We sell floor-care products under our own brand and have them built under contract. Customers with pets and hard floors want one robot that vacuums and mops and can be left alone for weeks with our new dock. Another team has the dock; I need you on the robot. Plan on 200,000 a year at about 110 dollars ex works without the dock, so watch anything we'd pay for twice.

It has to pass and turn between chair legs 400 mm apart, go under a sofa with 115 mm of room, map a flat in the dark and weigh under 4.5 kg. Thresholds go up to 20 mm, some of them square-edged. It should mop to within 5 mm of the skirting, and keep its wet parts clear of rugs with 5 mm pile. I want a fan good for 20 kPa sealed, 90 minutes at an average of 35 W, room for 200 ml of dust and 40 ml of water. Stay on 14.4 V like our other cordless cleaners. It should notice furniture at under 10 N, from ahead or either side, and it mustn't fall down stairs. Owners take out brushes, mop cloths and filter by hand. It has to pass IEC 60335-2-2.

The dock's interfaces are frozen. It meets two charging contacts on the robot's back, 78 mm apart and 62 mm above the floor. It fills water through a 6 mm nozzle on the centreline, 42 mm up. It sucks the dust out through an opening in the underside, 20 mm long and 15 mm wide, centred 20 mm in from the back edge.

The designer's answer:

**A round body in a 400 mm gap**

Turning between chair legs settles the plan. A square front would sweep dust into corners, but to turn within 400 mm its corners must stay 200 mm from the centre, which leaves a front only 283 mm wide. A round body turns in its own outline, so I make it 353 mm across with both driven wheels near the middle. Mapping in the dark rules out a camera alone. A spinning range finder costs height: the body ends at the bumper's rim, 81.5 mm up, and the turret at 100.5 mm, still under the sofa.

From front to back I place the caster, battery, roller, dust bin and blower, with the mops at the rear so that nothing rolls over the wet floor. The battery's 410 g lies 89 mm ahead of the axle and helps to balance the blower's 170 g, 127 mm behind it. The roller's opening nearly cuts the deck in two, so a glass-filled bridge ties it together above and carries the harness.

**Thresholds**

The belly runs 8 mm above the floor, with a ramp at its front edge. When it rides up on a strip the wheels must follow, so each hangs on a swinging arm and can drop 33 mm. The pivot lies ahead of the wheel. Driving forward then presses the tyre down; with the pivot behind, the same force would lift it. A 70 mm tyre meets a 20 mm edge at 65° from the vertical, where a 50 mm tyre would meet it at 78°.

A 3 W motor at 5,100 rpm gives 5.6 mN m. Four stages, 62:1 at about 81 % efficiency, make 0.28 N m, or 8 N at each tyre, and 0.3 m/s. I allow 6 N for carpet (0.15 of the weight) and about 3 N for the pads' drag, against 16 N from the pair. If the whole 39 N falls on one wheel, its 5 mm overhang from the nearer bush bends the 6 mm axle to 9 MPa. An equal sideways force at the tread makes that 74 MPa, against about 200 at which 304 steel yields.

A tension spring pulls 17 N on a 33 mm lever, which is 9 N at a tyre 63 mm from the pivot; the wheel's own weight adds to it. Lifting the mops moves their load onto the wheels, and on springs alone the body would sink. In trim each arm therefore bears on a rubber buffer.

**Mopping to the wall, then over a rug**

Two 137 mm discs fit side by side at the rear, where their edges stand up to 9 mm outside the round wall. Parked, they still leave a 39 mm strip along the skirting. A disc fixed where it reaches the side would stick out 221 mm from the centre and sweep 442 mm in a turn. So the right disc swings out 45.5° and back. A torsion spring pushes it out with at most 0.14 N m, and a small gear motor, good for 0.25 N m at the pivot, draws it in through a slotted sector. A knock moves the disc along the slot without loading the gears.

For rugs each disc lifts 9 mm. Separate lift motors would mean two more motors, drivers and leads, which the cost aim argues against. Instead the spin motor runs backward: a wrap spring holds a cam, and a cross pin climbs it. The spring above the spindle pushes with 4.1 N when raised. With under 1 N of disc, 5 N on a ramp of 9 mm in 120° asks 0.021 N m before friction. Mopping, the spring gives 2.4 N; at a friction of 0.5 and a mean radius of 49 mm the pad needs about 0.08 N m, and the wrap spring drags 0.02. The 5 W motor gives 0.22 N m through 33:1.

**Dust, air and the dock**

The roller has soft vanes and bristles in a V that work dirt to the middle, and a comb that reaches into the bristles against hair. Its housing floats, 1.2 mm down and 3.8 mm up. The 11 W motor turns it at 1,200 rpm with 0.075 N m, or 3.7 N at the bristles; the need on deep carpet is to be tested. The side brush has 0.04 N m, against 0.02 for a 0.3 N drag at its tips, 72 mm out.

I buy the blower complete, rated 20 kPa. Its 44 mm impeller at 75,000 rpm has a tip speed of 173 m/s, so that pressure is plausible. One moulded duct leads from the filter to the blower, and separately from the bin's emptying port to the dock's opening. That port's rubber flap has a thick panel standing in the hole, so suction can't pull it through.

**Making 200,000**

At this volume nearly every shape is injection moulded, with draft and few slides. Chassis and bottom cover enclose the battery and are flame-retardant PC-ABS; the visible shells are plain PC-ABS. Gear cases and arms are glass-filled nylon, because they hold gear centres; so is the roller housing, which keeps the roller's two bearings in line. The gears are nylon against acetal, with sintered bronze pinions on the motors. The six drives of wheels, side brush, roller and mops share one pinion and one first gear; five of them share the second gear and three the third. Axles, the brush shaft and the larger pins are cold headed, springs wound, and foam, rubber and cloth seals and backings cut from sheet.

Motors, blower, pump, bearings, bushes, gear pins, sensors and the pack are bought. The pack, eight cells at 14.4 V and 5.2 Ah, holds 75 Wh. The range finder turns at 300 rpm on a belt and takes its power through coils, so no lead twists.

**Leads, hoses and the order of work**

Leads have slack where they cross to the wheel arms, roller head and swinging mop. Those to the top cover have service loops, so it can be plugged while held 130 mm above its seat. Where a wrong plug of the same size would put a motor's voltage on a sensor, the sockets are of different series. Soft 3 mm hoses join refill valve, tank, pump and the two nozzles above the discs.

The modules are built on the bench. Floor and bump sensors, caster, roller head and wheels go into the chassis, then brush drive, mops, duct, blower, tank, board and bridge. The top cover follows, then the pack, bottom cover and bumper, and last the pieces that the owner can take out. The owner reaches bin and filter under a magnetic lid. The roller's guard has two squeeze latches, the side brush snaps on a hexagon, the discs hold by magnets. The cloths peel off hook tape glued under the plates, since their loops would find no hold on bare plastic. The tape is 0.7 mm thick and has the plates' water holes; with 0.8 mm of loop cloth it makes 1.5 mm, which the height of the raised pads takes in. The pack sits behind six screws.

**Check against the brief**

- Passing and turning in 400 mm: met, 353 mm wide. In a turn the parked discs stay within a 370 mm circle and the side brush's arm within 393 mm; its bristles reach further and bend.
- Sofa, 115 mm: met, 100.5 mm. The turret has no touch switch, so a lower edge that clears the bumper can catch it unnoticed. Its cap must move on its posts and trip a switch at under 10 N; how it is sprung has to be worked out.
- Mapping in the dark: to be tested.
- Mass: met, 4.0 kg against 4.5.
- Thresholds: missed for a square 20 mm edge, since the bumper's lower edge is at 19 mm. A rounded 20 mm one is to be tested. The bumper strip, and the ramp and deck edge behind it, must rise above 20 mm; how far has to be worked out, and the tyres must then climb the square edge. At 65° smooth rubber would need a friction of 2.1, and half the weight on each tyre asks 0.6 N m against 0.28 rated. Whether the tread blocks hook the edge and the motors' short peak suffices has to be worked out, then tested.
- Skirting: the disc reaches to within 1 mm of the body's side line; how close the robot steers is to be tested. The side brush is on the left and the swinging disc on the right, so each edge takes two passes in opposite directions.
- Rugs: missed at the pads' edge, the rest to be tested. The raised pads are 7 mm up, but play in the spindle and in the right disc's pivot can take about 2 mm of that at the edge, so a 5 mm pile can touch them. The cams must lift further, and room must be made above the discs, since the left plate's screw heads have only 0.5 mm free; how far has to be worked out.
- Fan: met by its 20 kPa rating.
- Run time: met, 75 Wh / 35 W = 2.1 h against 1.5. At full suction, 75 W, it is 1 h.
- Voltage: met, 14.4 V.
- Dust and water: met, about 260 ml against 200, and about 50 ml up to the overflow against 40.
- Touch: missed at the turret, met from ahead at the bumper, where two springs give 2.8 N at rest and 5.2 N at full travel. From the sides the bumper sways on two pins; to be tested.
- Stairs: missed in backing, the rest to be tested. None of the five floor sensors looks down behind the right wheel, so backing is unguarded there: a sixth must be added, clear of the swinging disc. There is no separate emergency stop, and the power switch lies under the lid. So a press on the start button makes the controller stop every motor until the next press, and caught hair can be freed.
- Removal by hand: met for roller, side brush, filter and mop cloths. Hair in the caster has to be picked out.
- IEC 60335-2-2: to be tested.
- Dock: positions met to 0.5 mm; contacts 78 mm apart at 62 mm, nozzle at 42 mm, and the 20 × 15 mm opening centred 19.5 mm in. How the nozzle seals on the valve is to be tested.
- Weeks alone: not shown. The dock charges, fills and empties the robot, but nothing on board washes the pads. You need to tell me whether the dock does; how long the brushes run in pet hair is to be tested.
- 110 dollars: not costed; the parts must be priced before release. Shared gears, lifting with the spin motors and parts moulded in one piece serve it.
- Volume: met in kind, mostly by moulding, heading and die cutting.

The model below still lacks the higher front edge, the turret's switch, the longer mop lift and the sixth floor sensor. All four hold up its release.

design.py (build123d, millimetres) builds the pieces and their assembly, and ends with product, the parts list, where each made piece names the folder of its shop programs. Its other words: bodies: what moves as one, the first standing still; joins: how the copies of a body hold; joints: a tree, each at 0 in the pose drawn; stops: copies that meet at the end of a range; couples: gears, screws, belts and cables; followers: pushed along until they touch; rolls: how it runs on the floor; springs: their two ends; cables: drawn only; order: each copy with the way it comes from, and how far; show: about six seconds of the product at work; along: threaded on before the wire is fixed; bends: pressed aside as the other moves; limbs: a latch, tab or flap that bends as part of its piece; yearly: how many are made in a year; spec: the ratings, loads, sizes and flows of such a product; drives: what moves each axis. Part 1 of 4:

FILE: design.py
"""Robot vacuum and mop: two sprung drive wheels, caster, side brush, floating roller, two lifting mop discs (the right one swings out), lidar turret.

x runs to the rear and y to the robot's right. Heights are above the floor in working trim; the robot is drawn held up, its wheels hanging by DROP.
"""
from functools import cache
from math import acos, atan2, ceil, cos, degrees, dist, pi, radians, sin, tan

from build123d import *


def polar(radius, angle, centre=(0, 0)):
    return (centre[0] + radius * cos(radians(angle)), centre[1] + radius * sin(radians(angle)))


def bearing_to(a, b):
    return degrees(atan2(b[1] - a[1], b[0] - a[0]))


def elbow(a, from_a, b, from_b, side=1):
    """The point at these two distances from a and b."""
    span = dist(a, b)
    return polar(from_a, bearing_to(a, b) + side * degrees(acos((from_a**2 + span**2 - from_b**2) / (2 * from_a * span))), a)


def turned(point, angle, origin):
    """A module's point in the robot's plan."""
    return polar(dist(point, (0, 0)), bearing_to((0, 0), point) + angle, origin)


def both(*points):
    return [(x, side * y) for x, y in points for side in SIDES]


SIDES = LEFT, RIGHT = -1, 1
CUT, KEEP = Mode.SUBTRACT, Mode.INTERSECT

# Mouldings and their thread-forming screws
WALL, SHELL, CASE_WALL, THICK_WALL, RIB = 2, 2.6, 1.8, 3.2, 2.8
DRAFT, FINE_DRAFT, LAND = 1, 0.6, 2.9
SCREW, PILOT, CLEAR, BOSS = 2.6, 2.05, 3, 6.2
TOWER, TOWER_BORE, FOOT = 10.6, 7, 2.8  # FOOT: the deck's bosses under duct, tank and pump

# Body
DROP = 33
LIP_R, REAR_R, APRON_R, FRONT_R, CROWN_R = 176.5, 175.5, 170, 167, 156
FRONT = (3.5, 0)  # centre of the chassis' front half, set back by the bumper's travel
BELLY, SKIRT, FLOOR, DECK, SEAM, LEDGE, CEILING, TOP = 8, 19, 20, 23.5, 49, 76, 75.3, 78.5
BELLY_R, BELLY_END = 143, 34
REAR_START, DECK_R, TUB_TOP, TAB_TOP = 3, 172.5, 72, 21.2
TOWERS, TOWER_TOP = both((-86, 124), (56, 141), (152, 52)), 60
BELLY_SCREWS, BELLY_SEAT = both((-131, 64), (-67, 89.5), (30, 139)), 13.8
RIBS = [((-108, -34), (-140, -34), 50), ((-108, 34), (-140, 34), 50), ((-108, -55), (-134, -55), 50), ((-108, 56), (-134, 56), 50), ((-108, 76), (-136, 76), 48),
        ((-79, 115.5), (-103, 115.5), 48), ((-119, 76), (-119, 98), 48), ((-79, -133), (-93, -133), 48), ((20.5, 67), (23, 84), 55), ((20.5, -67), (23, -84), 55),
        ((43, -155), (43, -165.5), 40), ((43, 155), (43, 165.5), 40), ((72, -131), (85, -148.5), 70), ((100, -122), (108, -132.5), 70)]
LABEL = (-106, -70, -55, 55)
DOCK_SLOT, DOCK_RECESS, PAD_STEP, DRAINS = (146, 166, -7.5, 7.5), (137, 169, -9, 9), 0.6, [(90, -44, 5), (138, -85, 6.5)]
LID, LID_R, LID_STEP = (-14, 94, -116, 116), 24, 77.1
LID_PAD, LID_SEAT, LID_MAGNETS = (*LID[:2], -78, 78), 76.3, both((-3, 64), (76, 66))  # its thicker middle
POWER_SWITCH = (2, 40)
BUTTON_X, BUTTON_SIZE, BUTTON_FOOT, BUTTON_SCREWS = -127, (11, 46), 69.5, [(-127, 36), (-127, 44)]
REAR_WINDOW, REFILL_PORT = (-62, 62, 52.5, 72), (-35, 35, 36.5, 48)
CONTACT_Y, CONTACT_H, CONTACT_SIZE, CONTACT_T, CONTACT_LEG, CONTACT_TAB = 39, 62, (24, 13), 0.5, 7, 8
VENT_X, VENT_H, VENT_SLOT = (96, 124), range(32, 70, 5), 2.4  # in the right rear wall
WALL_SEAM = 34.5

# Bumper
BUMPER_END, BUMPER_TRAVEL, BUMPER_SWAY = -1, 3, 0.8  # pushed on a flank, it sways so many degrees about one pin, and the other trips its sensor
STRIP_TOP, BUMPER_TOP, BUMPER_R, BUMPER_LEAN, RIM_R = 26, 81.5, 175.2, 3, 160.5
NOTCH_ANGLE, NOTCH_TOP, NOTCH_WIDTHS, NOTCH_BAND = 224, 35.5, (42, 29), 4.5
FRONT_WINDOW, FRONT_FRAME, FLANK_WINDOW = (-31, 31, 43, 68), (-48, 48, 36, 74), (-59, -13, 43, 62)
STRIP_SCREWS, STRIP_PINS = both((-169.2, 20), (-64, 158)), both((-146, 64))
END_TAB, END_PLAY_Y = (-18, -9, 163.5), 2.3  # the tabs that hold its ends down, and their room to sway
BUMPER_SPRING_H, BUMPER_SPRING_X = 30.5, (-166, -155)

# A stage is (module, pinion, wheel)
STAGES = [(0.5, 15, 45), (0.6, 13, 39), (0.7, 13, 35), (0.8, 14, 36)]
LEVELS, FACES, GEAR_ROOM = [0.6, 3.4, 6.5, 10], [2.5, 2.8, 3.2, 4.5], 15
PRESSURE_ANGLE, SHIFT, BACKLASH = 20, 0.3, 0.1
PIN, PIN_SINK, GEAR_BORE, GEAR_SEAT, END_PLAY = 2, [0.9, 0.5, 0], 2.2, 5.4, 0.15
MOTOR_SHAFT, MOTOR_BOSS, MOTOR_SCREWS, MOTOR_D = 2, 6.4, 17, 24.4
SHAFT, BUSH_D, BUSH_L, CHAMFER, FINE_CHAMFER = 6, 9, 6, 0.4, 0.3
PRESS, GRIP = 0.05, 0.09  # interference of small seats whose part is shut in, and of those that hold by it
WHEEL_BORE = 5.92  # on the axle's knurl
GEAR_END = 5  # the knurled end of axle and brush shaft, which passes through their bushes
ROD, ROD_HOLE, CASTER_AXLE_L, CROSS_PIN_L = 3, 2.92, 24, 22  # knurled pins
PINION_PRESS, BOND, PINION_FACE, SWING_PINION_FACE = 0.012, 0.05, FACES[0] + 0.4, 4.5
PINION_BORE = MOTOR_SHAFT - PINION_PRESS


def centres(stage):
    return stage[0] * (stage[1] + stage[2]) / 2


# Drive wheels. The arm's frame lies on its pivot, z outward from the inside of the motor's wall.
PIVOT, AXLE, ARM_Y, TRAVEL, TRIM = (-60, 34), (54, -32), 130.8, 33.5, 31.5
TYRE_R, TYRE_ROOT, RIM, TYRE_Y, TYRE_W, BLOCKS = 35, 32.8, 29, 106, 22, 18
ARM_R, NOSE_R, SHROUD_R, STUB = 24, 13.5, 14.2, 6
GUARD_R, GUARD_ARC, GUARD_Y = 38.4, (-44, 25), 111
ARM_G3 = polar(centres(STAGES[3]), 135, AXLE)
ARM_G2 = polar(centres(STAGES[2]), 135, ARM_G3)
ARM_TRAIN = [(0, 0), elbow((0, 0), centres(STAGES[0]), ARM_G2, centres(STAGES[1])), ARM_G2, ARM_G3, AXLE]
ARM_SCREWS = [polar(20.5, 0, AXLE), polar(20.5, -92, AXLE), polar(31.5, 164, AXLE)]
LUG, LUG_R, PEG = polar(32, 75), 4.5, 6.2
ARM_EYE, ANCHOR, SPRING_Y, EYE_D, EYE_HOLE, EYE_T = polar(33, 62), (32, 68), 136.8, 6.6, 2.6, 2  # the spring's two eyes
BUFFER, BUFFER_D, BUFFER_L = (2.8, 144.5), 6, 6
WELL_X, WELL_Y = (-48, 44), (104, 149.4)
HOOD_TOP, HOOD_SCREWS = 75.1, [(-82, 103), (25, 97), (-9, 156.2), (25, 156.2)]
AXLE_SPAN = (-23, 14.5)

# Caster
CASTER, CASTER_R, CASTER_W, TRAIL, COWL_R, RECESS_R = (-135, 0), 12.5, 17, 10.5, 22.5, 24
COWL_RAMP_X, COWL_RAMP = -3, 25  # where the slope of the cowl's nose ends, and its angle
STEM, STEM_SPAN, STEM_HEAD, CASTER_SEAT, CASTER_ROOF = 5, (27, 46), (8.5, 1.8), 36, 31

# Side brush: on the left, under the bumper's notch. The robot sweeps each edge with its left side to the wall, led by the edge sensor,
# and then mops it the other way round, led by the wall sensor, with the right disc swung out.
BRUSH = (-115.5, -107)
BRUSH_STAGES = [*STAGES[:3], (0.8, 14, 19)]
BRUSH_G3 = polar(centres(BRUSH_STAGES[3]), 31)
BRUSH_G2 = polar(centres(STAGES[2]), 58, BRUSH_G3)
BRUSH_G1 = polar(centres(STAGES[1]), 169, BRUSH_G2)
BRUSH_TRAIN = [polar(centres(STAGES[0]), 210, BRUSH_G1), BRUSH_G1, BRUSH_G2, BRUSH_G3, (0, 0)]
BRUSH_EARS, BRUSH_BASE, BRUSH_TOP, BRUSH_NOSE = [(26, -2.5), (33, 33), (-5.5, 36.5)], 33, 50, 22.85
BRUSH_HUB, DISH_R = (14.2, 21.7), (17, 42)
BRUSH_HEX, BRUSH_SHAFT_SPAN, BRUSH_BEAD, BRUSH_NECK, BRUSH_COLLAR, BARB = 5, (16, 40), (19.4, 20.2), 5, 8.4, 0.35
TUFT_ROOTS, TUFT_TIPS, TUFT_ROOT_H = [(33, 4), (23, 2)], [(63, -35, -11), (37, -33, -15)], [6.5, 10.5]

# Roller. Its end plates' frames lie on the roller's axis, z outward.
ROLLER, ROLLER_R, ROLLER_Y, SLEEVE_R, CORE_R, TWIST = (-35, 19), 19, (-77, 77), 12.2, 10.5, 50
SLEEVE_BORE = 2 * CORE_R - 0.5  # stretched onto the core
BRISTLE_R, LIP_T, LIP_SPAN, CAP_FOOT = 20.3, 1, (0.8, 6), 14.2
CHAMBER_R, CHAMBER_Y, HOUSING_END, SHELF = 20.8, (-80, 86), 16, 17
DUCT_Y, DUCT_TOP, MOUTH, MOUTH_X = (-26, 32), 52, (-21, 27, 29, 47), HOUSING_END - 0.35
# The head is drawn level and hangs SAG degrees lower on its stop. On a hard floor it rides about level on its bristles, bent by 1.3, and follows a dip of 1.2 and a rise of 3.8.
FLOAT_PIVOT, FLOAT_STOP, SAG, FLOAT, FLOAT_PIN = (13, 34), (-22, 34), 1.5, 4.5, 4.4
ROLLER_STAGES = [STAGES[0], STAGES[1], (0.6, 39, 33)]
ROLLER_IDLER = polar(centres(ROLLER_STAGES[2]), 50)
ROLLER_G1 = polar(centres(STAGES[1]), 60, ROLLER_IDLER)
ROLLER_TRAIN = [polar(centres(STAGES[0]), 20, ROLLER_G1), ROLLER_G1, ROLLER_IDLER, (0, 0)]
ROLLER_ROOM, ROLLER_EARS, HOUSING_LUGS, SQUARE = 6.8, [(21, 0), (4.5, 31), (38, 19.5)], [(-12, 21.2), (39, 3)], 7
ROLLER_PIN_L, ROLLER_PIN_SINK = 10, 2.6  # the gears' pins, and the depth of their bores in the cover
OPENING, GUARD_END, LATCHES, COMB_SCREWS = (-51, -19, -76, 78), 95, [(3, -41), (3, 51)], [(-8, -62), (-8, 68)]
HOOK_X, HOOK_Y, LATCH_TOP = ROLLER[0] - CHAMBER_R - WALL - 0.9, (-50, 60), 29  # the guard's front hooks and the top of its latches
GUARD_RAMP, GUARD_RAMP_TOP = (2.8, 3.7), 10.9  # run and rise of the ramp on the guard's front edge, and its top

# Mops. A unit's frame lies on its spindle, x toward its pivot
MOP, PAD_R, PLATE_R, HUB_R, LIFT = (93.5, 69), 68.5, 65, 19, 9
PAD_H, PLATE_H, MOP_HEX, SPINDLE_D, SPINDLE_SPAN, SPINDLE_PLAY = 7, 15, 7, 11.8, (19, 56.5), 0.4
SWING_PIVOT, SWING, SWING_STAGE, SWING_POST = (54, 105), 45.5, (0.8, 15, 50), 7
MOP_TURN = {LEFT: 250, RIGHT: bearing_to(MOP, SWING_PIVOT)}
MOP_PIVOT = (dist(MOP, SWING_PIVOT), 0)
PAD_PLACES = [*both(MOP), polar(MOP_PIVOT[0], MOP_TURN[RIGHT] - 180 + SWING, SWING_PIVOT)]
MOP_STAGES = [*STAGES[:2], (0.7, 13, 48)]
MOP_G2 = polar(centres(MOP_STAGES[2]), -10)
MOP_G1 = polar(centres(STAGES[1]), -90, MOP_G2)
MOP_TRAIN = [polar(centres(STAGES[0]), -3, MOP_G1), MOP_G1, MOP_G2, (0, 0)]
MOP_BASE, MOP_TOP, MOP_CASE_R, MOP_SCREWS = 24, 41.2, 20, [(41, -2), polar(21.8, 170), (14, -33.5)]
MOP_BEARING_H, TUBE_D, TUBE_TOP, CROSS_PIN_H = 26.4, 15, 66, 53.5
CAM_FOOT, CAM_R, RAMP, DWELL = 38.3, 11.5, 120, 15
CAM_TURN = RAMP + DWELL
# Wound springs: wire, radius of its centre line, angle of wrap, pitch, and the angle by which the free spring differs
DRAG_RING, DRAG_RING_H, DRAG_TANG, DRAG_TANG_AT, DRAG_BEND = (0.7, CAM_R + 0.4, 1350, 0.8, 150), 39.3, 14.6, 90, 1.1
SWING_SPRING, SWING_SPRING_AT, SWING_SPRING_LEGS = (1.1, 6.05, 1813.6, 1.25, -110), 225, (16.5, 37)
SECTOR_ARC, SECTOR_T, DOG, PIVOT_TOP, PIVOT_PLAY = (68, 133), 3.2, MOP_SCREWS[0], 51, {LEFT: 0, RIGHT: 0.2}
HOME_FLANK, HOME_STOP = 213.6, (MOP_CASE_R + 0.03, 28, 29)  # the way that the parked case's flank faces; its stop rib's reach from the spindle, and top
SWING_MOTOR, SWING_PLATE_H, SWING_SCREWS = polar(centres(SWING_STAGE), 262, SWING_PIVOT), 31, [(37, 72), (58, 67.8)]
BACKING, TAPE_T = (2 * PLATE_R + 2, 2 * HUB_R + 1), 0.7
HUB_SCREWS = [polar(12.5, a) for a in (0, 120, 240)]

# Lidar
LIDAR, CAP_R, CAP_H, HEAD_R, HEAD_TOP = (-71, 0), 40, (90.5, 100.5), 30, 94
CAP_POSTS = [polar(36, a) for a in (0, 127, -127)]
LIDAR_BASE, LIDAR_BEARING_H, TABLE_H, LIDAR_MOTOR = 62, 64.5, 72, polar(48, 63)
BELT_D, BELT_H, BELT_RADII = 1.5, 71.3, (28.5, 2.5)
CODE_TEETH, CODE_RING, CODE_FOOT = 15, (28.7, 29.9), 66.4
ANGLE_SENSOR_AT, ANGLE_SENSOR_R, ANGLE_SENSOR_H = 97, 37, 67.5

# Dust, air and water
BIN_X, BIN_TOP, BIN_HALF, BIN_R = (20.5, 84), 72.6, (62, 44), 6
BIN_LID, BIN_SEAL, BIN_LATCH = 74, (4, 2), (46, 63.6)  # the lid's underside; its seal's width and thickness; x and height of the catches
FILTER, FILTER_T, SUCTION, EMPTYING = (-37.5, 10, 25.3, 71), 12, (-31, 3.5, 32, 64.5), (14.5, 35.5, 32, 50)
FILTER_X, FILTER_SEAL_T, FLAP_OPEN = 67.8, 3.2, 60
SEAL_T, SEAL_GAP, SEAL_LAP, OUTLET_SEAL = 7, 4.6, 4.5, (-39, 41, DECK + 0.1, 71)
BLOWER_SEAT, EXHAUST, EXHAUST_LAP, SPOUT = 40, (-9, 11, 2, 16), 4, 36
BLOWER, BLOWER_R, PLENUM_TOP, PLENUM_TAIL, INLET = (130, -8), 29, 41.5, (160.5, 34.5), 22  # the tail steps down under the refill valve
BLOWER_EARS = [polar(33, a, BLOWER) for a in (40, 122, 232)]
DUCT_SCREWS = [(123, -43), (121, 45.4), (159, -19.5)]
TANK, TANK_TOP, TANK_EARS = [(132, -74, 16), (117.5, -100.5, 14)], 70, [(150, -64), (104, -114)]
STUBS, OVERFLOW, TUBE = [(134, -72), (117.5, -100.5), (124, -69)], (140, -47), 3
PUMP, PUMP_TURN, NOZZLES = (141, 72), 117, both((128, 51))
PUMP_SCREWS = [polar(reach, PUMP_TURN, PUMP) for reach in (13, -13)]

# Electrics
BAY, BAY_TOP, PACK = (-106, -66.5, -60, 77), 50.5, (38, 135, 38)
BOARD_CORNERS, BOARD_H, BOARD_T = [(-67, -56, 3), (-67, 85, 3), (-121, 85, 3), (-138, 60, 3), (-138, -56, 3)], 54.5, 1.6
BRIDGE_H, BRIDGE_T, BRIDGE_SCREWS = BOARD_H + BOARD_T, 3, both((23, 84))
BATTERY_WAY, PACK_PLUG = (-85, -73, 83, 94), (-4.5, 4.5, PACK[1] / 2 - 5, PACK[1] / 2 + 6)
BOARD_SCREWS = [(-69, -54), (-69, 72), (-102, -54), (-102, 72), *both((-124, 16))]
# The board's sockets: place, turn, series and pins. The battery's lies on its side at the edge; over the others' plugs 9 or more are free for the leads to bend
SOCKETS = {"left wheel": ((-85.5, -54), 0, "PH", 8), "side brush": ((-113, -54), 0, "PH", 2), "left front": ((-127, -54), 0, "PH", 4),
           "roller": ((-71, -45), 0, "PH", 2), "left mop": ((-83, -45), 0, "Micro-Latch", 5), "left flank": ((-97.5, -45), 0, "PH", 5),
           "obstacle": ((-137, -9), 90, "Micro-Latch", 4), "right front": ((-137, 48), 90, "PH", 5),
           "right wheel": ((-76.5, 83), 0, "PH", 8), "power switch": ((-92, 83), 0, "PH", 2), "speaker": ((-101, 83), 0, "PH", 2), "battery": ((-114, 74.5), 180, "VH", 3),
           "swing": ((-85.5, 72), 0, "PH", 8), "right mop": ((-73, 63), 0, "Micro-Latch", 5), "pump": ((-84.5, 63), 0, "Micro-Latch", 2), "right flank": ((-95, 63), 0, "PH", 4), "charge": ((-126, 66), 0, "XH", 2),
           "lidar": ((-76.5, 54), 0, "Micro-Latch", 8), "dock": ((-93, 54), 0, "PH", 4), "blower": ((-109, 53), 0, "XH", 6)}
CLIFFS = [(-147, -44, 106), (-147, 44, 254), (-31, -156.5, 174), (-31, 156.5, 186), (61, -153.5, 21.7)]
CLIFF_SIZE, CARPET, CARPET_D, BUMP_SENSOR_H = (24, 7), (-127, 46), 12, 28
CLIFF_EAR, CARPET_EAR, EAR_H = 16, 11, (27, 30)
FLOOR_SENSOR_SCREWS = [*[polar(CLIFF_EAR, a, (x, y)) for x, y, a in CLIFFS], polar(CARPET_EAR, 0, CARPET)]
OBSTACLE_SCREWS, OBSTACLE_H, SPEAKER, EDGE_SENSOR_Y = both((-146, 14)), 45, (-100, 100), 168.5
DOCK_SENSOR_SCREWS, DOCK_SENSOR_H = both((162, 13)), 70


# ---------------------------------------------------------------- sketches
def hull(*circles, grow=0):
    """The outline stretched round these circles (x, y, r)."""
    discs = [((x, y), r + grow) for x, y, r in circles]
    here, angle, edges = max(discs, key=lambda d: d[0][0] + d[1] - d[0][1] * 1e-6), 0, []
    while True:
        leaves = [((bearing_to(here[0], c) - degrees(acos((here[1] - r) / dist(here[0], c))) - angle + 1e-6) % 360 - 1e-6, (c, r)) for c, r in discs if dist(here[0], c) > abs(here[1] - r)]
        turn, to = min(leaves)
        end = min(angle + turn, 360)
        if end - angle > 1e-4:
            edges.append(Edge.make_three_point_arc(*(polar(here[1], a, here[0]) for a in (angle, (angle + end) / 2, end))))
        if end > 360 - 1e-4:
            return Sketch([Face(Wire(edges))])
        edges.append(Edge.make_line(polar(here[1], end, here[0]), polar(to[1], end, to[0])))
        here, angle = to, end


def rect(x0, x1, y0, y1, r=0, grow=0):
    with BuildSketch() as s:
        with Locations(((x0 + x1) / 2, (y0 + y1) / 2)):
            size = abs(x1 - x0) + 2 * grow, abs(y1 - y0) + 2 * grow
            RectangleRounded(*size, r + grow) if r else Rectangle(*size)
    return s.sketch


def discs(points, d):
    with BuildSketch() as s:
        with Locations(*points):
            Circle(d / 2)
    return s.sketch


def disc(d, centre=(0, 0)):
    return discs([centre], d)


def outline(*points, rounded=None):
    """A polygon; rounded is {corner's index: radius}."""
    with BuildSketch() as s:
        area = sum(a[0] * b[1] - a[1] * b[0] for a, b in zip(points, [*points[1:], points[0]]))
        Polygon(*(points if area > 0 else points[::-1]), align=None)
        for k, r in (rounded or {}).items():
            fillet(s.vertices().sort_by_distance((*points[k], 0))[0], r)
    return s.sketch


def sector(r0, r1, a0, a1, centre=(0, 0)):
    with BuildSketch() as s:
        with BuildLine():
            for r in (r1, r0):
                ThreePointArc(*(polar(r, a, centre) for a in (a0, (a0 + a1) / 2, a1)))
            for a in (a0, a1):
                Line(polar(r0, a, centre), polar(r1, a, centre))
        make_face()
    return s.sketch if s.face().normal_at().Z > 0 else Sketch([-s.face()])


def hexagon(flats):
    with BuildSketch() as s:
        RegularPolygon(flats / 2, 6, major_radius=False)
    return s.sketch


def square(side, r):
    return rect(-side / 2, side / 2, -side / 2, side / 2, r)


def pattern(sketch, count):
    with BuildSketch() as s:
        with PolarLocations(0, count):
            add(sketch)
    return s.sketch


def teeth(module, count, shift):
    """Involute teeth, the first on the x axis."""
    alpha, pitch = radians(PRESSURE_ANGLE), module * count / 2
    base, tip, root = pitch * cos(alpha), pitch + module * (1 + shift), pitch - module * (1.25 - shift)
    involute = lambda a: tan(a) - a
    half = lambda r: degrees((pi / 2 + 2 * shift * tan(alpha) - BACKLASH) / count + involute(alpha) - involute(acos(min(base / r, 1))))
    flank, edges = (root, (max(root, base) + tip) / 2 - 0.15 * module, tip), []
    for k in range(count):
        a, step = k * 360 / count, 360 / count
        edges += [Edge.make_three_point_arc(*(polar(r, a - half(r)) for r in flank)), Edge.make_line(polar(tip, a - half(tip)), polar(tip, a + half(tip))),
                  Edge.make_three_point_arc(*(polar(r, a + half(r)) for r in flank[::-1])), Edge.make_line(polar(root, a + half(root)), polar(root, a + step - half(root)))]
    return Sketch([Face(Wire(edges))])


def pinion_teeth(stage):
    return teeth(stage[0], stage[1], SHIFT)


def wheel_teeth(stage):
    return teeth(stage[0], stage[2], -SHIFT)


# ---------------------------------------------------------------- features, for use inside BuildPart
ALONG_X = Plane.YZ  # sketch (y, h), rises along x
ALONG_Y = Plane.XZ  # sketch (x, h), rises toward the left


def drafted(sketch, z0, z1, draft=DRAFT, on=Plane.XY):
    """The sketch, true to size at z0, extruded to z1 and narrowing on the way."""
    way = on.z_dir * (1 if z1 > z0 else -1)
    prisms = extrude(on.offset(z0) * sketch, abs(z1 - z0), dir=way, mode=Mode.PRIVATE).solids()
    neutral = Plane(on.offset(z0).origin, z_dir=way)
    return [p.draft([f for f in p.faces() if abs(f.normal_at().dot(way)) < 0.5], neutral, draft) if draft else p for p in prisms]


def rise(sketch, z0, z1, draft=DRAFT, on=Plane.XY, mode=Mode.ADD):
    add(drafted(sketch, z0, z1, draft, on), mode=mode)


def sink(sketch, z0, z1, draft=DRAFT, on=Plane.XY):
    """A pocket with its mouth at z0."""
    rise(sketch, z0, z1, draft, on, CUT)


def pierce(sketch, z0, z1, on=Plane.XY):
    rise(sketch, z0, z1, 0, on, CUT)


def spin(profile, centre=(0, 0), mode=Mode.ADD):
    """A profile (r, z) revolved about an upright axis."""
    revolve(Pos(*centre) * (Plane.XZ * profile), Axis((*centre, 0), (0, 0, 1)), mode=mode)


def bosses(points, foot, top, depth=None, d=BOSS):
    """Screw bosses, cored to their foot."""
    rise(discs(points, d + 0.02 * abs(top - foot)), foot, top, FINE_DRAFT)
    pilots(points, top, top + (depth or abs(top - foot)) * (1 if foot > top else -1))


def pilots(points, mouth, end, on=Plane.XY):
    sink(discs(points, PILOT), mouth, end, FINE_DRAFT, on)


def lead_in(sketch, mouth, toward, on=Plane.XY, size=CHAMFER):
    """Chamfers the mouth of a bore."""
    sink(sketch, mouth + (size if toward > mouth else -size), mouth, -45, on)


def seat(sketch, mouth, floor, on=Plane.XY, edge=CHAMFER):
    """A bore that grips on a straight land at its floor, and widens from there to a chamfered mouth."""
    land = floor + (LAND if mouth > floor else -LAND)
    if abs(mouth - floor) > LAND + edge:
        sink(sketch, land, mouth, -FINE_DRAFT, on)
    pierce(sketch, floor, land if abs(mouth - floor) > LAND + edge else mouth, on)
    if edge:
        lead_in(sketch, mouth, floor, on, edge)


def spigot(d, root, tip, taper=DRAFT):
    """Straight at its root, and narrowing from there to a chamfered tip."""
    way, r = (1 if tip > root else -1), d / 2
    end = r - (abs(tip - root) - LAND - CHAMFER) * tan(radians(taper))
    spin(outline((0, root), (r, root), (r, root + way * LAND), (end, tip - way * CHAMFER), (end - CHAMFER, tip), (0, tip)))


def towers(points, foot, top):
    """Hollow posts with a screw's seat under their top."""
    rise(discs(points, TOWER + 0.02 * (top - foot)), foot + 1, top, FINE_DRAFT)
    sink(discs(points, TOWER_BORE + 0.02 * (top - foot)), foot, top - WALL, FINE_DRAFT)
    pierce(discs(points, CLEAR), top - WALL, top)


def gear_posts(points, wall, way, heights, sunk, grip=0.02):
    """Thrust posts that stand off a wall, bored for the gears' pins."""
    for point, height in zip(points, heights):
        rise(disc(GEAR_SEAT, point), wall, wall + way * height, FINE_DRAFT)
        seat(disc(PIN - grip, point), wall + way * height, wall - way * sunk, edge=FINE_CHAMFER)


def motor_side_posts(train, wall, way):
    gear_posts(train[1:-1], wall, way, [level - END_PLAY for level in LEVELS], PIN_SINK[0])


def far_side_posts(train, wall, way, room=GEAR_ROOM):
    gear_posts(train[1:-1], wall, way, [room - level - face - END_PLAY for level, face in zip(LEVELS[1:], FACES[1:])], 1)


def motor_screws(train):
    """Across the line from the motor to the first gear."""
    return [polar(MOTOR_SCREWS / 2, bearing_to(train[0], train[1]) + a, train[0]) for a in (90, -90)]


def motor_holes(train, z0, z1):
    pierce(disc(MOTOR_BOSS + 0.2, train[0]) + discs(motor_screws(train), 3.3), z0, z1)


def ringed(points, radii):
    return [(*point, r) for point, r in zip(points, radii)]


def mirrored(piece):
    with BuildPart() as p:
        add(piece)
        mirror(about=Plane.XZ, mode=Mode.REPLACE)
    return p.part


# ---------------------------------------------------------------- body
def in_mop(side, point):
    return turned(point, MOP_TURN[side], (MOP[0], side * MOP[1]))


def in_brush(points):
    return [turned(point, 0, BRUSH) for point in points]


def cliff_windows(grow=0, count=len(CLIFFS)):
    length, width = CLIFF_SIZE
    return Sketch() + [Pos(x, y) * Rot(Z=a) * rect(-length / 2, length / 2, -width / 2, width / 2, 1, grow) for x, y, a in CLIFFS[:count]]


BIN_CORNERS = [(x, y, BIN_R) for x, y in both((BIN_X[0] + BIN_R, BIN_HALF[0] - BIN_R), (54, BIN_HALF[0] - BIN_R), (BIN_X[1] - BIN_R, BIN_HALF[1] - BIN_R))]


def bin_plan(grow=0):
    return hull(*BIN_CORNERS, grow=grow)


def sided(sketch):
    """A sketch of the right side, and its twin on the left."""
    return sketch + Sketch([-f if f.normal_at().Z < 0 else f for f in sketch.mirror(Plane.XZ).faces()])


def rear_half(radius, start, corner=0):
    with BuildSketch() as s:
        Circle(radius)
        add(rect(start, 200, -200, 200), mode=KEEP)
        if corner:
            fillet(s.vertices().group_by(Axis.X)[0], corner)
    return s.sketch


def float_notches(side, half):
    """The seats of the roller housing's pins in a wheel well's inner wall; the front one is a slot that limits the float."""
    r = FLOAT_PIN / 2 + 0.12
    lifted, (x, h) = (polar(dist(FLOAT_PIVOT, FLOAT_STOP), 180 + a, FLOAT_PIVOT) for a in (-FLOAT, SAG))
    stop = hull((*FLOAT_STOP, r + 0.1), (*lifted, r - 0.1)) if half > 0 else hull((x, h + 0.1, r), (x, h + 6, r + 0.3))
    return disc(2 * r, FLOAT_PIVOT) + stop if side == RIGHT else disc(2 * r, FLOAT_PIVOT)


def pivot_seats(side, half):
    inner, outer = (-side * y for y in WELL_Y)
    pierce(disc(2 * SHROUD_R + 0.25, PIVOT) + float_notches(side, half), inner - side, inner + side * 4, ALONG_Y)
    pierce(disc(STUB + 0.25, PIVOT), outer + side, outer - side * 4, ALONG_Y)


def tab_ways():
    x0, x1, y = END_TAB
    return sided(rect(x0 - 2, x1 + BUMPER_TRAVEL + 1, y - END_PLAY_Y, 180)) + [rect(-170, x + BUMPER_TRAVEL + 3, y - 4.8, y + 4.8) for x, y in STRIP_PINS]


def make_chassis():
    inner, outer = WELL_Y
    swing_slot = sector(MOP_PIVOT[0] - 7.5, MOP_PIVOT[0] + 7.5, MOP_TURN[RIGHT] - 189, MOP_TURN[RIGHT] - 171 + SWING, SWING_PIVOT)
    window = lambda sketch: sink(sketch, DECK, FLOOR, FINE_DRAFT)
    with BuildPart() as p:
        # deck, its walls inside the top cover, and the rim behind the bumper
        apron = (disc(2 * APRON_R) & rect(-200, BUMPER_END + 3, -200, 200)) - [rect(x - 9, x + BUMPER_TRAVEL + 3.9, y - 4.2, y + 4.2) for x, y in STRIP_SCREWS]
        rise(apron + disc(2 * FRONT_R, FRONT) + rear_half(DECK_R, REAR_START + 3.8), FLOOR, DECK, FINE_DRAFT)
        for a0, a1, top in ((58, 86, TUB_TOP), (-86, -25, TUB_TOP), (-25.5, -13, SEAM), (13, 25, SEAM)):
            rise(sector(DECK_R - 3.2, DECK_R - 0.1, a0, a1), DECK, top, FINE_DRAFT)
        for a0, a1 in ((83, 91), (151.5, 168), (192, 211), (268, 277)):
            rise(sector(FRONT_R - 2.2, FRONT_R - 0.1, a0, a1, FRONT), DECK, SEAM, FINE_DRAFT)
        sink(rect(-10, REAR_START, -160, -170), PIVOT[1] + 1.5, SEAM, -FINE_DRAFT)  # the edge sensor's window
        rise(sector(FRONT_R - 6.7, FRONT_R - 3.2, 121, 150, FRONT), DECK, TUB_TOP, FINE_DRAFT)
        rise(sector(DISH_R[0] + 0.2, DISH_R[0] + 2.2, -38, 122, BRUSH), DECK, BRUSH_BASE - 0.3)
        window(disc(2 * DISH_R[0], BRUSH))
        # battery bay
        rise(rect(*BAY, 2, 3.4), DECK, BAY_TOP, FINE_DRAFT)
        rise(rect(*BAY, 2, 3), FLOOR, BELLY + THICK_WALL + 0.3, FINE_DRAFT)
        sink(rect(*BAY, 2, 0.5), BELLY + THICK_WALL + 0.3, BAY_TOP - WALL, FINE_DRAFT)
        sink(rect(-92, -80, BAY[3], BAY[3] + 4), BELLY + THICK_WALL, FLOOR)
        window(rect(*BATTERY_WAY, 2))
        # pockets of the bumper's springs
        for _, y in STRIP_SCREWS[:2]:
            back = BUMPER_SPRING_X[1]
            rise(rect(back - 6, back + 1.8, y - 5.2, y + 5.2) - outline((back, y - 3.2), (back, y + 3.2), (back - 8, y + 4.1), (back - 8, y - 4.1)), DECK, BUMPER_SPRING_H + 4, FINE_DRAFT)
            rise(rect(back - 6, back + 0.5, y - 0.8, y + 0.8), DECK, BUMPER_SPRING_H - 3.1)
        # caster recess and swivel bearing
        rise(disc(2 * RECESS_R + 4.2, CASTER), DECK, CASTER_ROOF)
        rise(disc(17, CASTER), CASTER_ROOF, CASTER_SEAT + 2.3)
        rise(disc(9.6, CASTER), CASTER_SEAT, STEM_SPAN[1] - 0.2)
        sink(disc(2 * RECESS_R, CASTER), FLOOR, CASTER_ROOF - WALL)
        sink(disc(13, CASTER), CASTER_ROOF - WALL, CASTER_SEAT + 0.1)
        sink(disc(STEM + 0.4, CASTER), CASTER_SEAT, STEM_SPAN[1], FINE_DRAFT)
        pierce(tab_ways(), FLOOR, TAB_TOP + 0.3)
        pierce(Sketch() + [rect(x - 1.55, x + BUMPER_TRAVEL + 1.55, y - 1.7, y + 1.7) for x, y in STRIP_PINS], FLOOR, DECK)
        # wheel wells and the roller's window
        wells = rect(PIVOT[0] - 16, WELL_X[1] + 0.5, inner - 0.5, outer - 8) + rect(PIVOT[0] - 14.5, WELL_X[1] + 0.5, outer - 9, outer + 0.5) + rect(PIVOT[0] - 14, PIVOT[0] + 14, 91, inner)
        window(sided(wells - rect(26.8, 50, 133, outer + 1)) + rect(-62.2, HOUSING_END + 2.5, -93, GUARD_END + 0.5))
        walls = sided(rect(-79, WELL_X[1] + WALL, inner - WALL - 0.2, outer + WALL) - rect(-90, WELL_X[1], inner, outer) - rect(-90, -66, 140, 160))
        rise(walls, FLOOR, PIVOT[1], FINE_DRAFT)
        rise(sided(rect(-77, -43, inner - WALL - 0.2, inner)), FLOOR, 15.5, FINE_DRAFT)
        for side in SIDES:
            pivot_seats(side, -1)
        # the bin's well, and stiffening ribs
        rise(bin_plan(2.5) - bin_plan(-0.4) - rect(0, 30, -36, 42) - rect(0, HOUSING_END + 2.6, -70, 70) - rect(78, 90, -50, 50) - rect(51, 66, 50, 70), DECK, BRIDGE_H, FINE_DRAFT)
        for a, b, top in RIBS:
            rise(hull((*a, RIB / 2), (*b, RIB / 2)), DECK, top, FINE_DRAFT)
        # mop units: pivot posts, the left one's seat, spindle holes, water nozzles and the emptying port
        posts = [in_mop(side, MOP_PIVOT) for side in SIDES]
        rise(discs(posts, 11) + sector(8.5, 12, 5, 355, in_mop(LEFT, (0, 0))), DECK, MOP_BASE, 0)
        rise(disc(10, posts[0]), MOP_BASE, MOP_BASE + SECTOR_T, FINE_DRAFT)
        rise(disc(BOSS + 3.8, in_mop(LEFT, DOG)) - disc(BOSS + 0.15, in_mop(LEFT, DOG)), DECK, MOP_BASE + SECTOR_T - 0.3, FINE_DRAFT)
        for side, post in zip(SIDES, posts):
            rise(disc(SWING_POST, post), MOP_BASE, PIVOT_TOP + PIVOT_PLAY[side], FINE_DRAFT)
            pilots([post], PIVOT_TOP + PIVOT_PLAY[side], MOP_BASE + 7)
        nose, tail, top = HOME_STOP
        rise(hull(*[(*polar(reach, HOME_FLANK, MOP), RIB / 2) for reach in (nose + RIB / 2, tail)]), DECK, top, FINE_DRAFT)  # takes a knock on the parked disc, ahead of the home switch
        sink(discs(posts, 3.2), FLOOR, MOP_BASE + 5, FINE_DRAFT)  # cored from below
        sink(disc(5.4, posts[0]), FLOOR, MOP_BASE + 1, FINE_DRAFT)
        bosses([*DUCT_SCREWS, *TANK_EARS, *PUMP_SCREWS], DECK, DECK + FOOT, DECK + FOOT - FLOOR)
        window(disc(15, in_mop(LEFT, (0, 0))) + swing_slot + rect(*DOCK_SLOT, 1))
        rise(discs([*NOZZLES, OVERFLOW], TUBE + 3.4), DECK, DECK + 7)
        sink(discs([*NOZZLES, OVERFLOW], TUBE), DECK + 7, DECK + 1, FINE_DRAFT)  # the soft tubes plug in
        sink(discs([*NOZZLES, OVERFLOW], 1.8), DECK + 1, FLOOR, FINE_DRAFT)
        # underside: the land round the discs, the ring round the left one's socket, and two drains
        land = rear_half(DECK_R - 0.7, WELL_X[1] + 3) - discs(PAD_PLACES, 2 * PAD_R + 4) - rect(0, DOCK_RECESS[0] - 4, -MOP[1], 200) - rect(*DOCK_RECESS, 1)
        rise(land - discs(TOWERS, TOWER) - discs(DUCT_SCREWS, CLEAR) - cliff_windows(0.6) + (disc(24, PAD_PLACES[0]) - disc(16, PAD_PLACES[0])), FLOOR, FLOOR - PAD_STEP, 0)
        window(Sketch() + [disc(d, (x, y)) for x, y, d in DRAINS])
        # sensors' pockets and the speaker's seat
        window(cliff_windows(0.1) + disc(CARPET_D + 0.2, CARPET) + discs([SPEAKER, *[polar(6, a, SPEAKER) for a in range(0, 360, 60)]], 3))
        rise(disc(26, SPEAKER) - disc(22, SPEAKER), DECK, DECK + 2, 0)
        # bosses
        towers(TOWERS, FLOOR, TOWER_TOP)
        towers(in_brush(BRUSH_EARS), FLOOR, BRUSH_BASE)
        bosses(both(*HOOD_SCREWS), DECK, PIVOT[1])
        bosses(FLOOR_SENSOR_SCREWS, DECK, EAR_H[0], 5.6)
        bosses(OBSTACLE_SCREWS, CASTER_ROOF, OBSTACLE_H)
        bosses(BRIDGE_SCREWS, DECK, BRIDGE_H, 8)
        bosses(BOARD_SCREWS[:4], BAY_TOP, BOARD_H, BOARD_H - BAY_TOP + WALL)
        bosses(BOARD_SCREWS[4:], CASTER_ROOF, BOARD_H, 8)
        sink(discs(BRIDGE_SCREWS, 3.6), FLOOR, BRIDGE_H - 10, FINE_DRAFT)
        sink(discs(BOARD_SCREWS[4:], 3.4), CASTER_ROOF - WALL, BOARD_H - 10, FINE_DRAFT)
        bosses(SWING_SCREWS, DECK, SWING_PLATE_H, 8.5)
        bosses(BELLY_SCREWS, FLOOR, BELLY_SEAT + WALL, 6.6)
        bosses(BELLY_SCREWS[:2], DECK, BUMP_SENSOR_H, 6.4)
    return p.part


def make_bridge():
    """Ties the deck together over the roller, and carries the harness between its fins."""
    top, ears = BRIDGE_H + BRIDGE_T, BOARD_SCREWS[:2]
    plate = rect(-62.5, 18, -101, 101, 2) + sided(rect(10, 29.5, 66, 101, 3)) - sided(rect(-70, -41, 86, 110, 3))
    windows = rect(-24, 18.2, -94.5, -26, 3) + rect(-34, 0, -94.5, -76, 3) + rect(-70, -35, 28, 67, 3)
    with BuildPart() as p:
        rise(plate - windows, BRIDGE_H, top, 0)
        rise(Sketch() + [hull((*q, 3.6), (-59, q[1], 3.6)) for q in ears], BRIDGE_H, top, 0)
        rise(rect(-36, 16, 98, 100.6) + rect(-36, 16, -100.6, -98) + rect(-30, 16, 54.8, 57.4) + rect(-58, -28, -58.6, -56) + rect(-20, -17.4, -22, 55.3) + rect(13.4, 16, -22, 55.3), top, top + 7, FINE_DRAFT)
        rise(rect(-62, -59.4, -84, 26), BRIDGE_H, 43, FINE_DRAFT)
        pierce(discs(ears + BRIDGE_SCREWS, CLEAR), BRIDGE_H, top)
    return p.part


def belly_form(inset):
    """The belly's outside, or with an inset the room in it."""
    low, top, slope = BELLY + inset, FLOOR + inset, 2.2 * inset
    with BuildPart() as p:
        spin(outline((0, low), (BELLY_R - 0.2 * inset, low), (FRONT_R - 0.5 - inset, SKIRT - 0.4 + 0.32 * slope), (FRONT_R - 0.4 - inset, top), (0, top)), FRONT)
        pierce(outline((BELLY_END - 0.4 * inset, low), (BELLY_END - 0.4 * inset + top - low, top), (200, top), (200, low)), -200, 200, ALONG_Y)
        sink(discs(PAD_PLACES, 2 * (PAD_R + 2 + inset)), BELLY - 1, top + 1)
        spin(outline((0, low - 1), (DISH_R[1] + 2.5, low - 1), (DISH_R[0] - 3, low + 11.5), (0, low + 11.5)), BRUSH, CUT)
    return p.part


def make_bottom_cover():
    inner, outer = WELL_Y
    with BuildPart() as p:
        add(belly_form(0))
        add(belly_form(THICK_WALL), mode=CUT)
        rise(discs(BELLY_SCREWS, 9.6), BELLY + 1, BELLY_SEAT + WALL, FINE_DRAFT)
        pierce(rect(*BAY, 2), BAY_TOP - WALL - PACK[2] - 0.1, FLOOR)  # the battery's bed
        sink(discs(BELLY_SCREWS, 6), BELLY - 1, BELLY_SEAT)
        pierce(discs(BELLY_SCREWS, CLEAR), BELLY, FLOOR)
        pierce(rect(*LABEL, 2), BELLY - 1, BELLY + 0.3)
        wells = sided(rect(WELL_X[0], 60, inner, 131.5, 3) + rect(WELL_X[0] - 8, 25.1, 126, outer + 0.3, 2))
        sink(wells + rect(-63, HOUSING_END + 2, -93.5, GUARD_END + 1.5, 2) + tab_ways(), BELLY - 1, FLOOR + 1, FINE_DRAFT)
        sink(disc(2 * RECESS_R, CASTER) + disc(CARPET_D + 1.5, CARPET) + disc(2 * DISH_R[0], BRUSH) + cliff_windows(0.4, 4), BELLY - 1, FLOOR + 1, FINE_DRAFT)
    return p.part


def make_top_cover():
    with BuildPart() as openings:
        rise(rear_openings(), 130, 180, 0, ALONG_X)
        rise(vents(), -100, -180, 0, ALONG_Y)
        wall_layer(*REAR_WALL, -1, SHELL + 1)
    with BuildPart() as seams:
        rise(sided(sector(DECK_R, LIP_R, WALL_SEAM - 0.15, WALL_SEAM + 0.15)), SKIRT, TOP, 0)
        wall_layer(*REAR_WALL, -1, 0.25)
    posts = [turned(q, 0, LIDAR) for q in CAP_POSTS]
    with BuildPart() as p:
        # rear wall and deck; in front, a ledge and a skirt under the bumper
        rise(rear_half(REAR_R, REAR_START, 3.5), SKIRT, TOP)
        fillet(p.edges().group_by(Axis.Z)[-1], 2)
        rise(disc(2 * FRONT_R, FRONT), SEAM, LEDGE)
        rise(disc(2 * CROWN_R), LEDGE - 1, TOP)
        sink(rear_half(REAR_R - SHELL, REAR_START + SHELL, 1.5), SKIRT, CEILING)
        sink(disc(2 * (FRONT_R - SHELL), FRONT), SEAM, LEDGE - WALL)
        sink(disc(2 * (CROWN_R - SHELL)), LEDGE - WALL - 1, CEILING)
        sink(disc(2 * FRONT_R + 2.2, FRONT) & rect(-200, REAR_START + 6, -200, 200), SKIRT - 1, SEAM)
        # gaps in the skirt: obstacle sensor, wall sensor, side-brush drive
        sink(rect(-180, -150, -32, 32) + rect(-54, -4, 150, 172) + Pos(*BRUSH) * Rot(Z=38) * rect(-22, 10, -20, 34), SEAM - 1, LEDGE - WALL - 0.5, 3)
        # the lid's recess, the bin's opening and the power switch
        rise(rect(*LID_PAD, 12, 2.2), CEILING + 0.5, LID_SEAT - WALL, 0)
        pierce(rect(*LID_PAD, 12, 0.3), LID_SEAT, TOP)
        pierce(rect(*LID, LID_R, 0.3), LID_STEP - 0.1, TOP)
        pierce(bin_plan(1) + rect(BIN_LATCH[0] - 8.5, BIN_LATCH[0] + 8.5, -BIN_HALF[0] - 2.5, BIN_HALF[0] + 2.5, 1) + Pos(*POWER_SWITCH) * rect(-2.2, 2.2, -4.5, 4.5), LID_SEAT - WALL, TOP)
        rise(discs(LID_MAGNETS, 9), LID_SEAT - WALL, LID_SEAT - 3.2, 0)
        pierce(discs(LID_MAGNETS, 6.1), LID_SEAT, LID_SEAT - 2)
        bosses([(POWER_SWITCH[0], POWER_SWITCH[1] + 12)], LID_SEAT - WALL, LID_SEAT - 7, 5.8)
        # turret and button
        sink(disc(2 * HEAD_R + 3, LIDAR) + discs(posts, CLEAR) + button_plan(0.3), CEILING, TOP, FINE_DRAFT)
        rise(disc(2 * CAP_R + 6, LIDAR) - disc(2 * CAP_R + 2, LIDAR), TOP, TOP + 0.5, 30)
        rise(discs(posts, 8.8), TOP, TOP + 4, 4)  # the feet of the cap's posts
        sink(discs(posts, BOSS + 0.15), TOP + 4, TOP, FINE_DRAFT)
        bosses(BUTTON_SCREWS, CEILING, BUTTON_FOOT + 1.2, 6.3)
        bosses(TOWERS, CEILING, TOWER_TOP)
        bosses(DOCK_SENSOR_SCREWS, CEILING, DOCK_SENSOR_H, 5.8)
        # rear wall: contact window, refill port, exhaust slots and seams
        add(openings.part, mode=CUT)
        add(seams.part, mode=CUT)
    return p.part


def rear_openings():
    return rect(*REAR_WINDOW, 1.5) + rect(*REFILL_PORT, 4)


def vents():
    return Sketch() + [rect(*VENT_X, h - VENT_SLOT / 2, h + VENT_SLOT / 2, 1) for h in VENT_H]


def button_plan(grow=0):
    r, reach = BUTTON_SIZE[0] / 2, (BUTTON_SIZE[1] - BUTTON_SIZE[0]) / 2
    return hull((BUTTON_X, -reach, r), (BUTTON_X, reach, r), grow=grow)


def make_button():
    with BuildPart() as p:
        rise(hull((BUTTON_X, 19, 3.5), (*BUTTON_SCREWS[1], 3.5)), BUTTON_FOOT, BUTTON_FOOT + 1.2, 0)  # springy tongue
        rise(button_plan(0.1), BUTTON_FOOT, TOP + 0.2)
        sink(button_plan(-1.4), BUTTON_FOOT, TOP - 1.3)
        rise(disc(3.6, (BUTTON_X, 0)), TOP - 1, BOARD_H + BOARD_T + 5.4, FINE_DRAFT)
        pierce(discs(BUTTON_SCREWS, CLEAR), BUTTON_FOOT, TOP)
    return p.part


def make_lid():
    with BuildPart() as p:
        rise(rect(*LID, LID_R), LID_STEP, TOP, 0)
        rise(rect(*LID_PAD, 12), LID_SEAT, LID_STEP, 0)
        pierce(discs(LID_MAGNETS, 6.1), LID_SEAT, LID_SEAT + 1)
        pierce(rect(LID[1] - 2, LID[1] + 5, -14, 14, 1.5), LID_SEAT, TOP)  # finger notch
    return p.part


def wall_layer(radius, foot, lean, outer, inner):
    """Keeps what lies between two depths under a leaning round wall."""
    r = lambda h, depth: radius - depth - (h - foot) * tan(radians(lean))
    spin(outline((r(foot, outer), foot), (r(TOP, outer), TOP), (r(TOP, inner), TOP), (r(foot, inner), foot)), mode=KEEP)


def pane(opening, corner, span, on, wall, thick, recess=0, lap=2, draft=0):
    """A pane that fills an opening of a round wall, with a flange that is bonded to the wall's inside."""
    with BuildPart() as flange:
        rise(rect(*opening, corner, lap), *span, draft, on)
        wall_layer(*wall, thick + 0.05, thick + 1.25)
    with BuildPart() as p:
        rise(rect(*opening, corner, -0.1), *span, draft, on)
        wall_layer(*wall, recess, thick + 0.6)
        add(flange.part)
    return p.part


BUMPER_WALL, REAR_WALL = (BUMPER_R, STRIP_TOP, BUMPER_LEAN), (REAR_R, SKIRT, DRAFT)


def make_front_window():
    return pane(FRONT_WINDOW, 6, (-180, -150), ALONG_X, BUMPER_WALL, THICK_WALL, 1.2)


def make_flank_window():
    return pane(FLANK_WINDOW, 2, (-180, -150), ALONG_Y, BUMPER_WALL, THICK_WALL, 1)


def contact_place(side):
    """z out of the rear window, x along the wall."""
    angle = side * degrees(atan2(CONTACT_Y, 170))
    return Pos(*polar(REAR_R - 1.9, angle), CONTACT_H) * Rot(Z=angle) * Location(ALONG_X)

def make_rear_window():
    width, height = CONTACT_SIZE
    with BuildPart() as p:
        add(pane(REAR_WINDOW, 1.5, (156, 180), ALONG_X, REAR_WALL, SHELL, 0.3, 1.5, FINE_DRAFT))
        for side in SIDES:
            face = Plane(contact_place(side))
            sink(rect(-width / 2, width / 2, -height / 2, height / 2, 0, 0.8), 2, 0, 16, face)
            y = contact_place(side).position.Y
            pierce(Sketch() + [rect(y - 5.2, y + 5.2, h - 0.55, h + 0.55) for h in (CONTACT_H - height / 2 + 0.5, CONTACT_H + height / 2 - 0.5)], 160, 180, ALONG_X)
    return p.part


def make_charging_contact():
    """A plated strip; its two legs pass through the window and take the leads."""
    (width, height), t = CONTACT_SIZE, CONTACT_T
    half = height / 2
    with BuildPart() as p:
        section = outline((-half, -CONTACT_LEG), (-half, t), (half, t), (half, -CONTACT_LEG), (half - t, -CONTACT_LEG), (half - t, 0), (t - half, 0), (t - half, -CONTACT_LEG), rounded={1: 2 * t, 2: 2 * t, 5: t, 6: t})
        rise(section, -CONTACT_TAB / 2, CONTACT_TAB / 2, 0, ALONG_X)
        rise(rect(-width / 2, width / 2, 3 * t - half, half - 3 * t, 1), 0, t, 0)
    return p.part


def make_refill_port():
    y0, y1, h0, h1 = REFILL_PORT
    middle, back = (h0 + h1) / 2, REAR_R - 7.5
    with BuildPart() as p:
        add(pane(REFILL_PORT, 4, (166, 180), ALONG_X, REAR_WALL, SHELL, 0, 1.5, DRAFT))
        rise(rect(*REFILL_PORT, 4, -0.4), REAR_R - 4.2, back - 1.6, DRAFT, ALONG_X)
        sink(rect(*REFILL_PORT, 4, -1.8), REAR_R + 1, back, DRAFT, ALONG_X)
        rise(disc(10.5, (0, middle)), back, REAR_R - 2.5, DRAFT, ALONG_X)
        seat(disc(6.05, (0, middle)), back - 1.6, REAR_R - 2.5, ALONG_X)
    return p.part


def notch(grow):
    """The side brush's notch, seen along its radius."""
    (wide, narrow), top = NOTCH_WIDTHS, NOTCH_TOP + grow
    return outline((-wide / 2 - grow, SKIRT - 1), (wide / 2 + grow, SKIRT - 1), (narrow / 2 + 0.7 * grow, top), (-narrow / 2 - 0.7 * grow, top), rounded={2: 3 + grow, 3: 3 + grow})


NOTCH_PLANE = Plane((0, 0, 0), x_dir=(*polar(1, NOTCH_ANGLE + 90), 0), z_dir=(*polar(1, NOTCH_ANGLE), 0))


def bumper_room():
    r, top = BUMPER_R - THICK_WALL, BUMPER_TOP - SHELL
    with BuildPart() as p:
        spin(outline((0, STRIP_TOP), (r, STRIP_TOP), (r - (top - STRIP_TOP) * tan(radians(BUMPER_LEAN)), top), (RIM_R - 5, top + 0.3), (0, top + 0.3)))
    return p.part


def make_bumper():
    top_r = BUMPER_R - (BUMPER_TOP - STRIP_TOP) * tan(radians(BUMPER_LEAN))
    with BuildPart() as frame:
        rise(rect(*FRONT_FRAME, 9), -180, -150, 0, ALONG_X)
        wall_layer(*BUMPER_WALL, -2, 0.6)
    with BuildPart() as blocks:
        for x, y in STRIP_SCREWS:
            rise(rect(y - 3.4, y + 3.4, STRIP_TOP - 1, BUMPER_SPRING_H + 3.7), x - 13, x + 3.2, DRAFT, ALONG_X)
        for _, y in STRIP_SCREWS[:2]:
            peg, root = disc(BUMPER_SPRING[0] - 2 * BUMPER_SPRING[1] + GRIP, (y, BUMPER_SPRING_H)), BUMPER_SPRING_X[0]
            rise(peg, root, root + 1, 0, ALONG_X)  # the spring's end coil grips here
            rise(peg, root + 1, root + 3, 15, ALONG_X)
        wall_layer(*BUMPER_WALL, 1, 20)
    with BuildPart() as p:
        spin(outline((RIM_R, STRIP_TOP), (BUMPER_R, STRIP_TOP), (top_r, BUMPER_TOP), (RIM_R, BUMPER_TOP), rounded={2: 2, 3: 1}))
        add(bumper_room(), mode=CUT)
        pierce(outline((BUMPER_END, STRIP_TOP), (200, STRIP_TOP), (200, BUMPER_TOP + 1), (BUMPER_END - 1.2, BUMPER_TOP + 1)), -200, 200, ALONG_Y)
        add(blocks.part)
        pilots(STRIP_SCREWS, STRIP_TOP, BUMPER_SPRING_H + 2.3)
        rise(Sketch() + [sector(RIM_R + 0.8, RIM_R + 2.4, a - 3, a + 3) for a in (122, 150, 180, 210, 238)], BUMPER_TOP - WALL, LEDGE + 0.3)  # skids on the ledge
        pierce(notch(NOTCH_BAND), 160, 180, NOTCH_PLANE)
        add(frame.part, mode=CUT)
        sink(rect(*FRONT_WINDOW, 6), -165, -180, -FINE_DRAFT, ALONG_X)
        sink(rect(*FLANK_WINDOW, 2), -155, -180, -FINE_DRAFT, ALONG_Y)
    return p.part


def make_bumper_strip():
    top = NOTCH_TOP + NOTCH_BAND + 1
    with BuildPart() as reach:
        rise(rect(-200, 0, -200, 200), SKIRT, STRIP_TOP, 0)
        rise(notch(NOTCH_BAND - 0.1), 160, 180, 0, NOTCH_PLANE)
    with BuildPart() as p:
        spin(outline((LIP_R - 3.2, SKIRT), (LIP_R, SKIRT), (LIP_R - 0.1, STRIP_TOP), (LIP_R - 0.9, top), (LIP_R - 3, top)))
        add(reach.part, mode=KEEP)
        pierce(notch(0), 160, 180, NOTCH_PLANE)
        pierce(outline((END_TAB[1], SKIRT), (BUMPER_END + 0.5, SKIRT + 3), (BUMPER_END, STRIP_TOP + 1), (10, STRIP_TOP + 1), (10, SKIRT - 1), (END_TAB[1], SKIRT - 1)), -200, 200, ALONG_Y)
        rise(Sketch() + [hull((*q, 3.1), (*polar(LIP_R - 3.8, bearing_to((0, 0), q)), 3.1)) for q in STRIP_SCREWS], STRIP_TOP - WALL, STRIP_TOP, 0)
        pierce(discs(STRIP_SCREWS, CLEAR), STRIP_TOP - WALL, STRIP_TOP)
        # four tabs under the deck hold it down; the front ones' pins run in the deck's slots and dip into the bump sensors
        rise((sided(rect(*END_TAB, 180)) + [rect(-170, x + 2.5, y - 4, y + 4) for x, y in STRIP_PINS]) & disc(2 * LIP_R - 2), SKIRT, TAB_TOP, 0)
        rise(Sketch() + [rect(x - 1.55, x + 1.55, y - 1.55, y + 1.55) for x, y in STRIP_PINS], TAB_TOP, DECK + 8, FINE_DRAFT)
    return p.part


# ---------------------------------------------------------------- gears, shared by the drives
def sintered_bore(bore, face):
    """A bore with a lead-in at each end, sunk to a flat that spares the punches a feather edge."""
    pierce(bore, 0, face)
    for mouth, way in ((0, 1), (face, -1)):
        sink(offset(bore, 0.15, mode=Mode.PRIVATE), mouth + way * FINE_CHAMFER, mouth, -45)


def make_pinion():
    with BuildPart() as p:
        rise(pinion_teeth(STAGES[0]), 0, PINION_FACE, 0)
        sintered_bore(disc(PINION_BORE), PINION_FACE)
    return p.part


def cluster(k):
    """The wheel of one stage with the pinion of the next."""
    length = LEVELS[k + 1] + FACES[k + 1] - LEVELS[k]
    with BuildPart() as p:
        rise(wheel_teeth(STAGES[k]), 0, FACES[k], 0)
        rise(pinion_teeth(STAGES[k + 1]), FACES[k], length, 0)
        pierce(disc(STAGES[k][0] * (STAGES[k][2] - 8)) - disc(GEAR_SEAT + 1), 0, FACES[k] - 1.7)
        pierce(disc(GEAR_BORE), 0, length)
        for mouth in (0, length):
            lead_in(disc(GEAR_BORE), mouth, length / 2, size=FINE_CHAMFER)
    return p.part


def make_first_gear():
    return cluster(0)


def make_second_gear():
    return cluster(1)


def make_third_gear():
    return cluster(2)


def output_gear(stage):
    with BuildPart() as p:
        rise(wheel_teeth(stage), 0, FACES[3], 0)
        if stage[2] > 30:
            pierce(disc(stage[0] * (stage[2] - 8)) - disc(SHAFT + 5), FACES[3], WALL)
        pierce(disc(GEAR_END - GRIP), 0, FACES[3])
        for mouth in (0, FACES[3]):
            lead_in(disc(GEAR_END - GRIP), mouth, FACES[3] / 2, size=FINE_CHAMFER)
    return p.part


def make_axle_gear():
    return output_gear(STAGES[3])


def make_brush_gear():
    return output_gear(BRUSH_STAGES[3])


# ---------------------------------------------------------------- drive wheels (the left is drawn; the right is its mirror)
def arm_plan(grow=0):
    nose, first, second, third, axle = ringed(ARM_TRAIN, (NOSE_R, 14.4, 15, 15.6, ARM_R))
    return hull(nose, first, second, grow=grow) + hull(second, third, axle, (*ARM_SCREWS[2], 4), grow=grow)
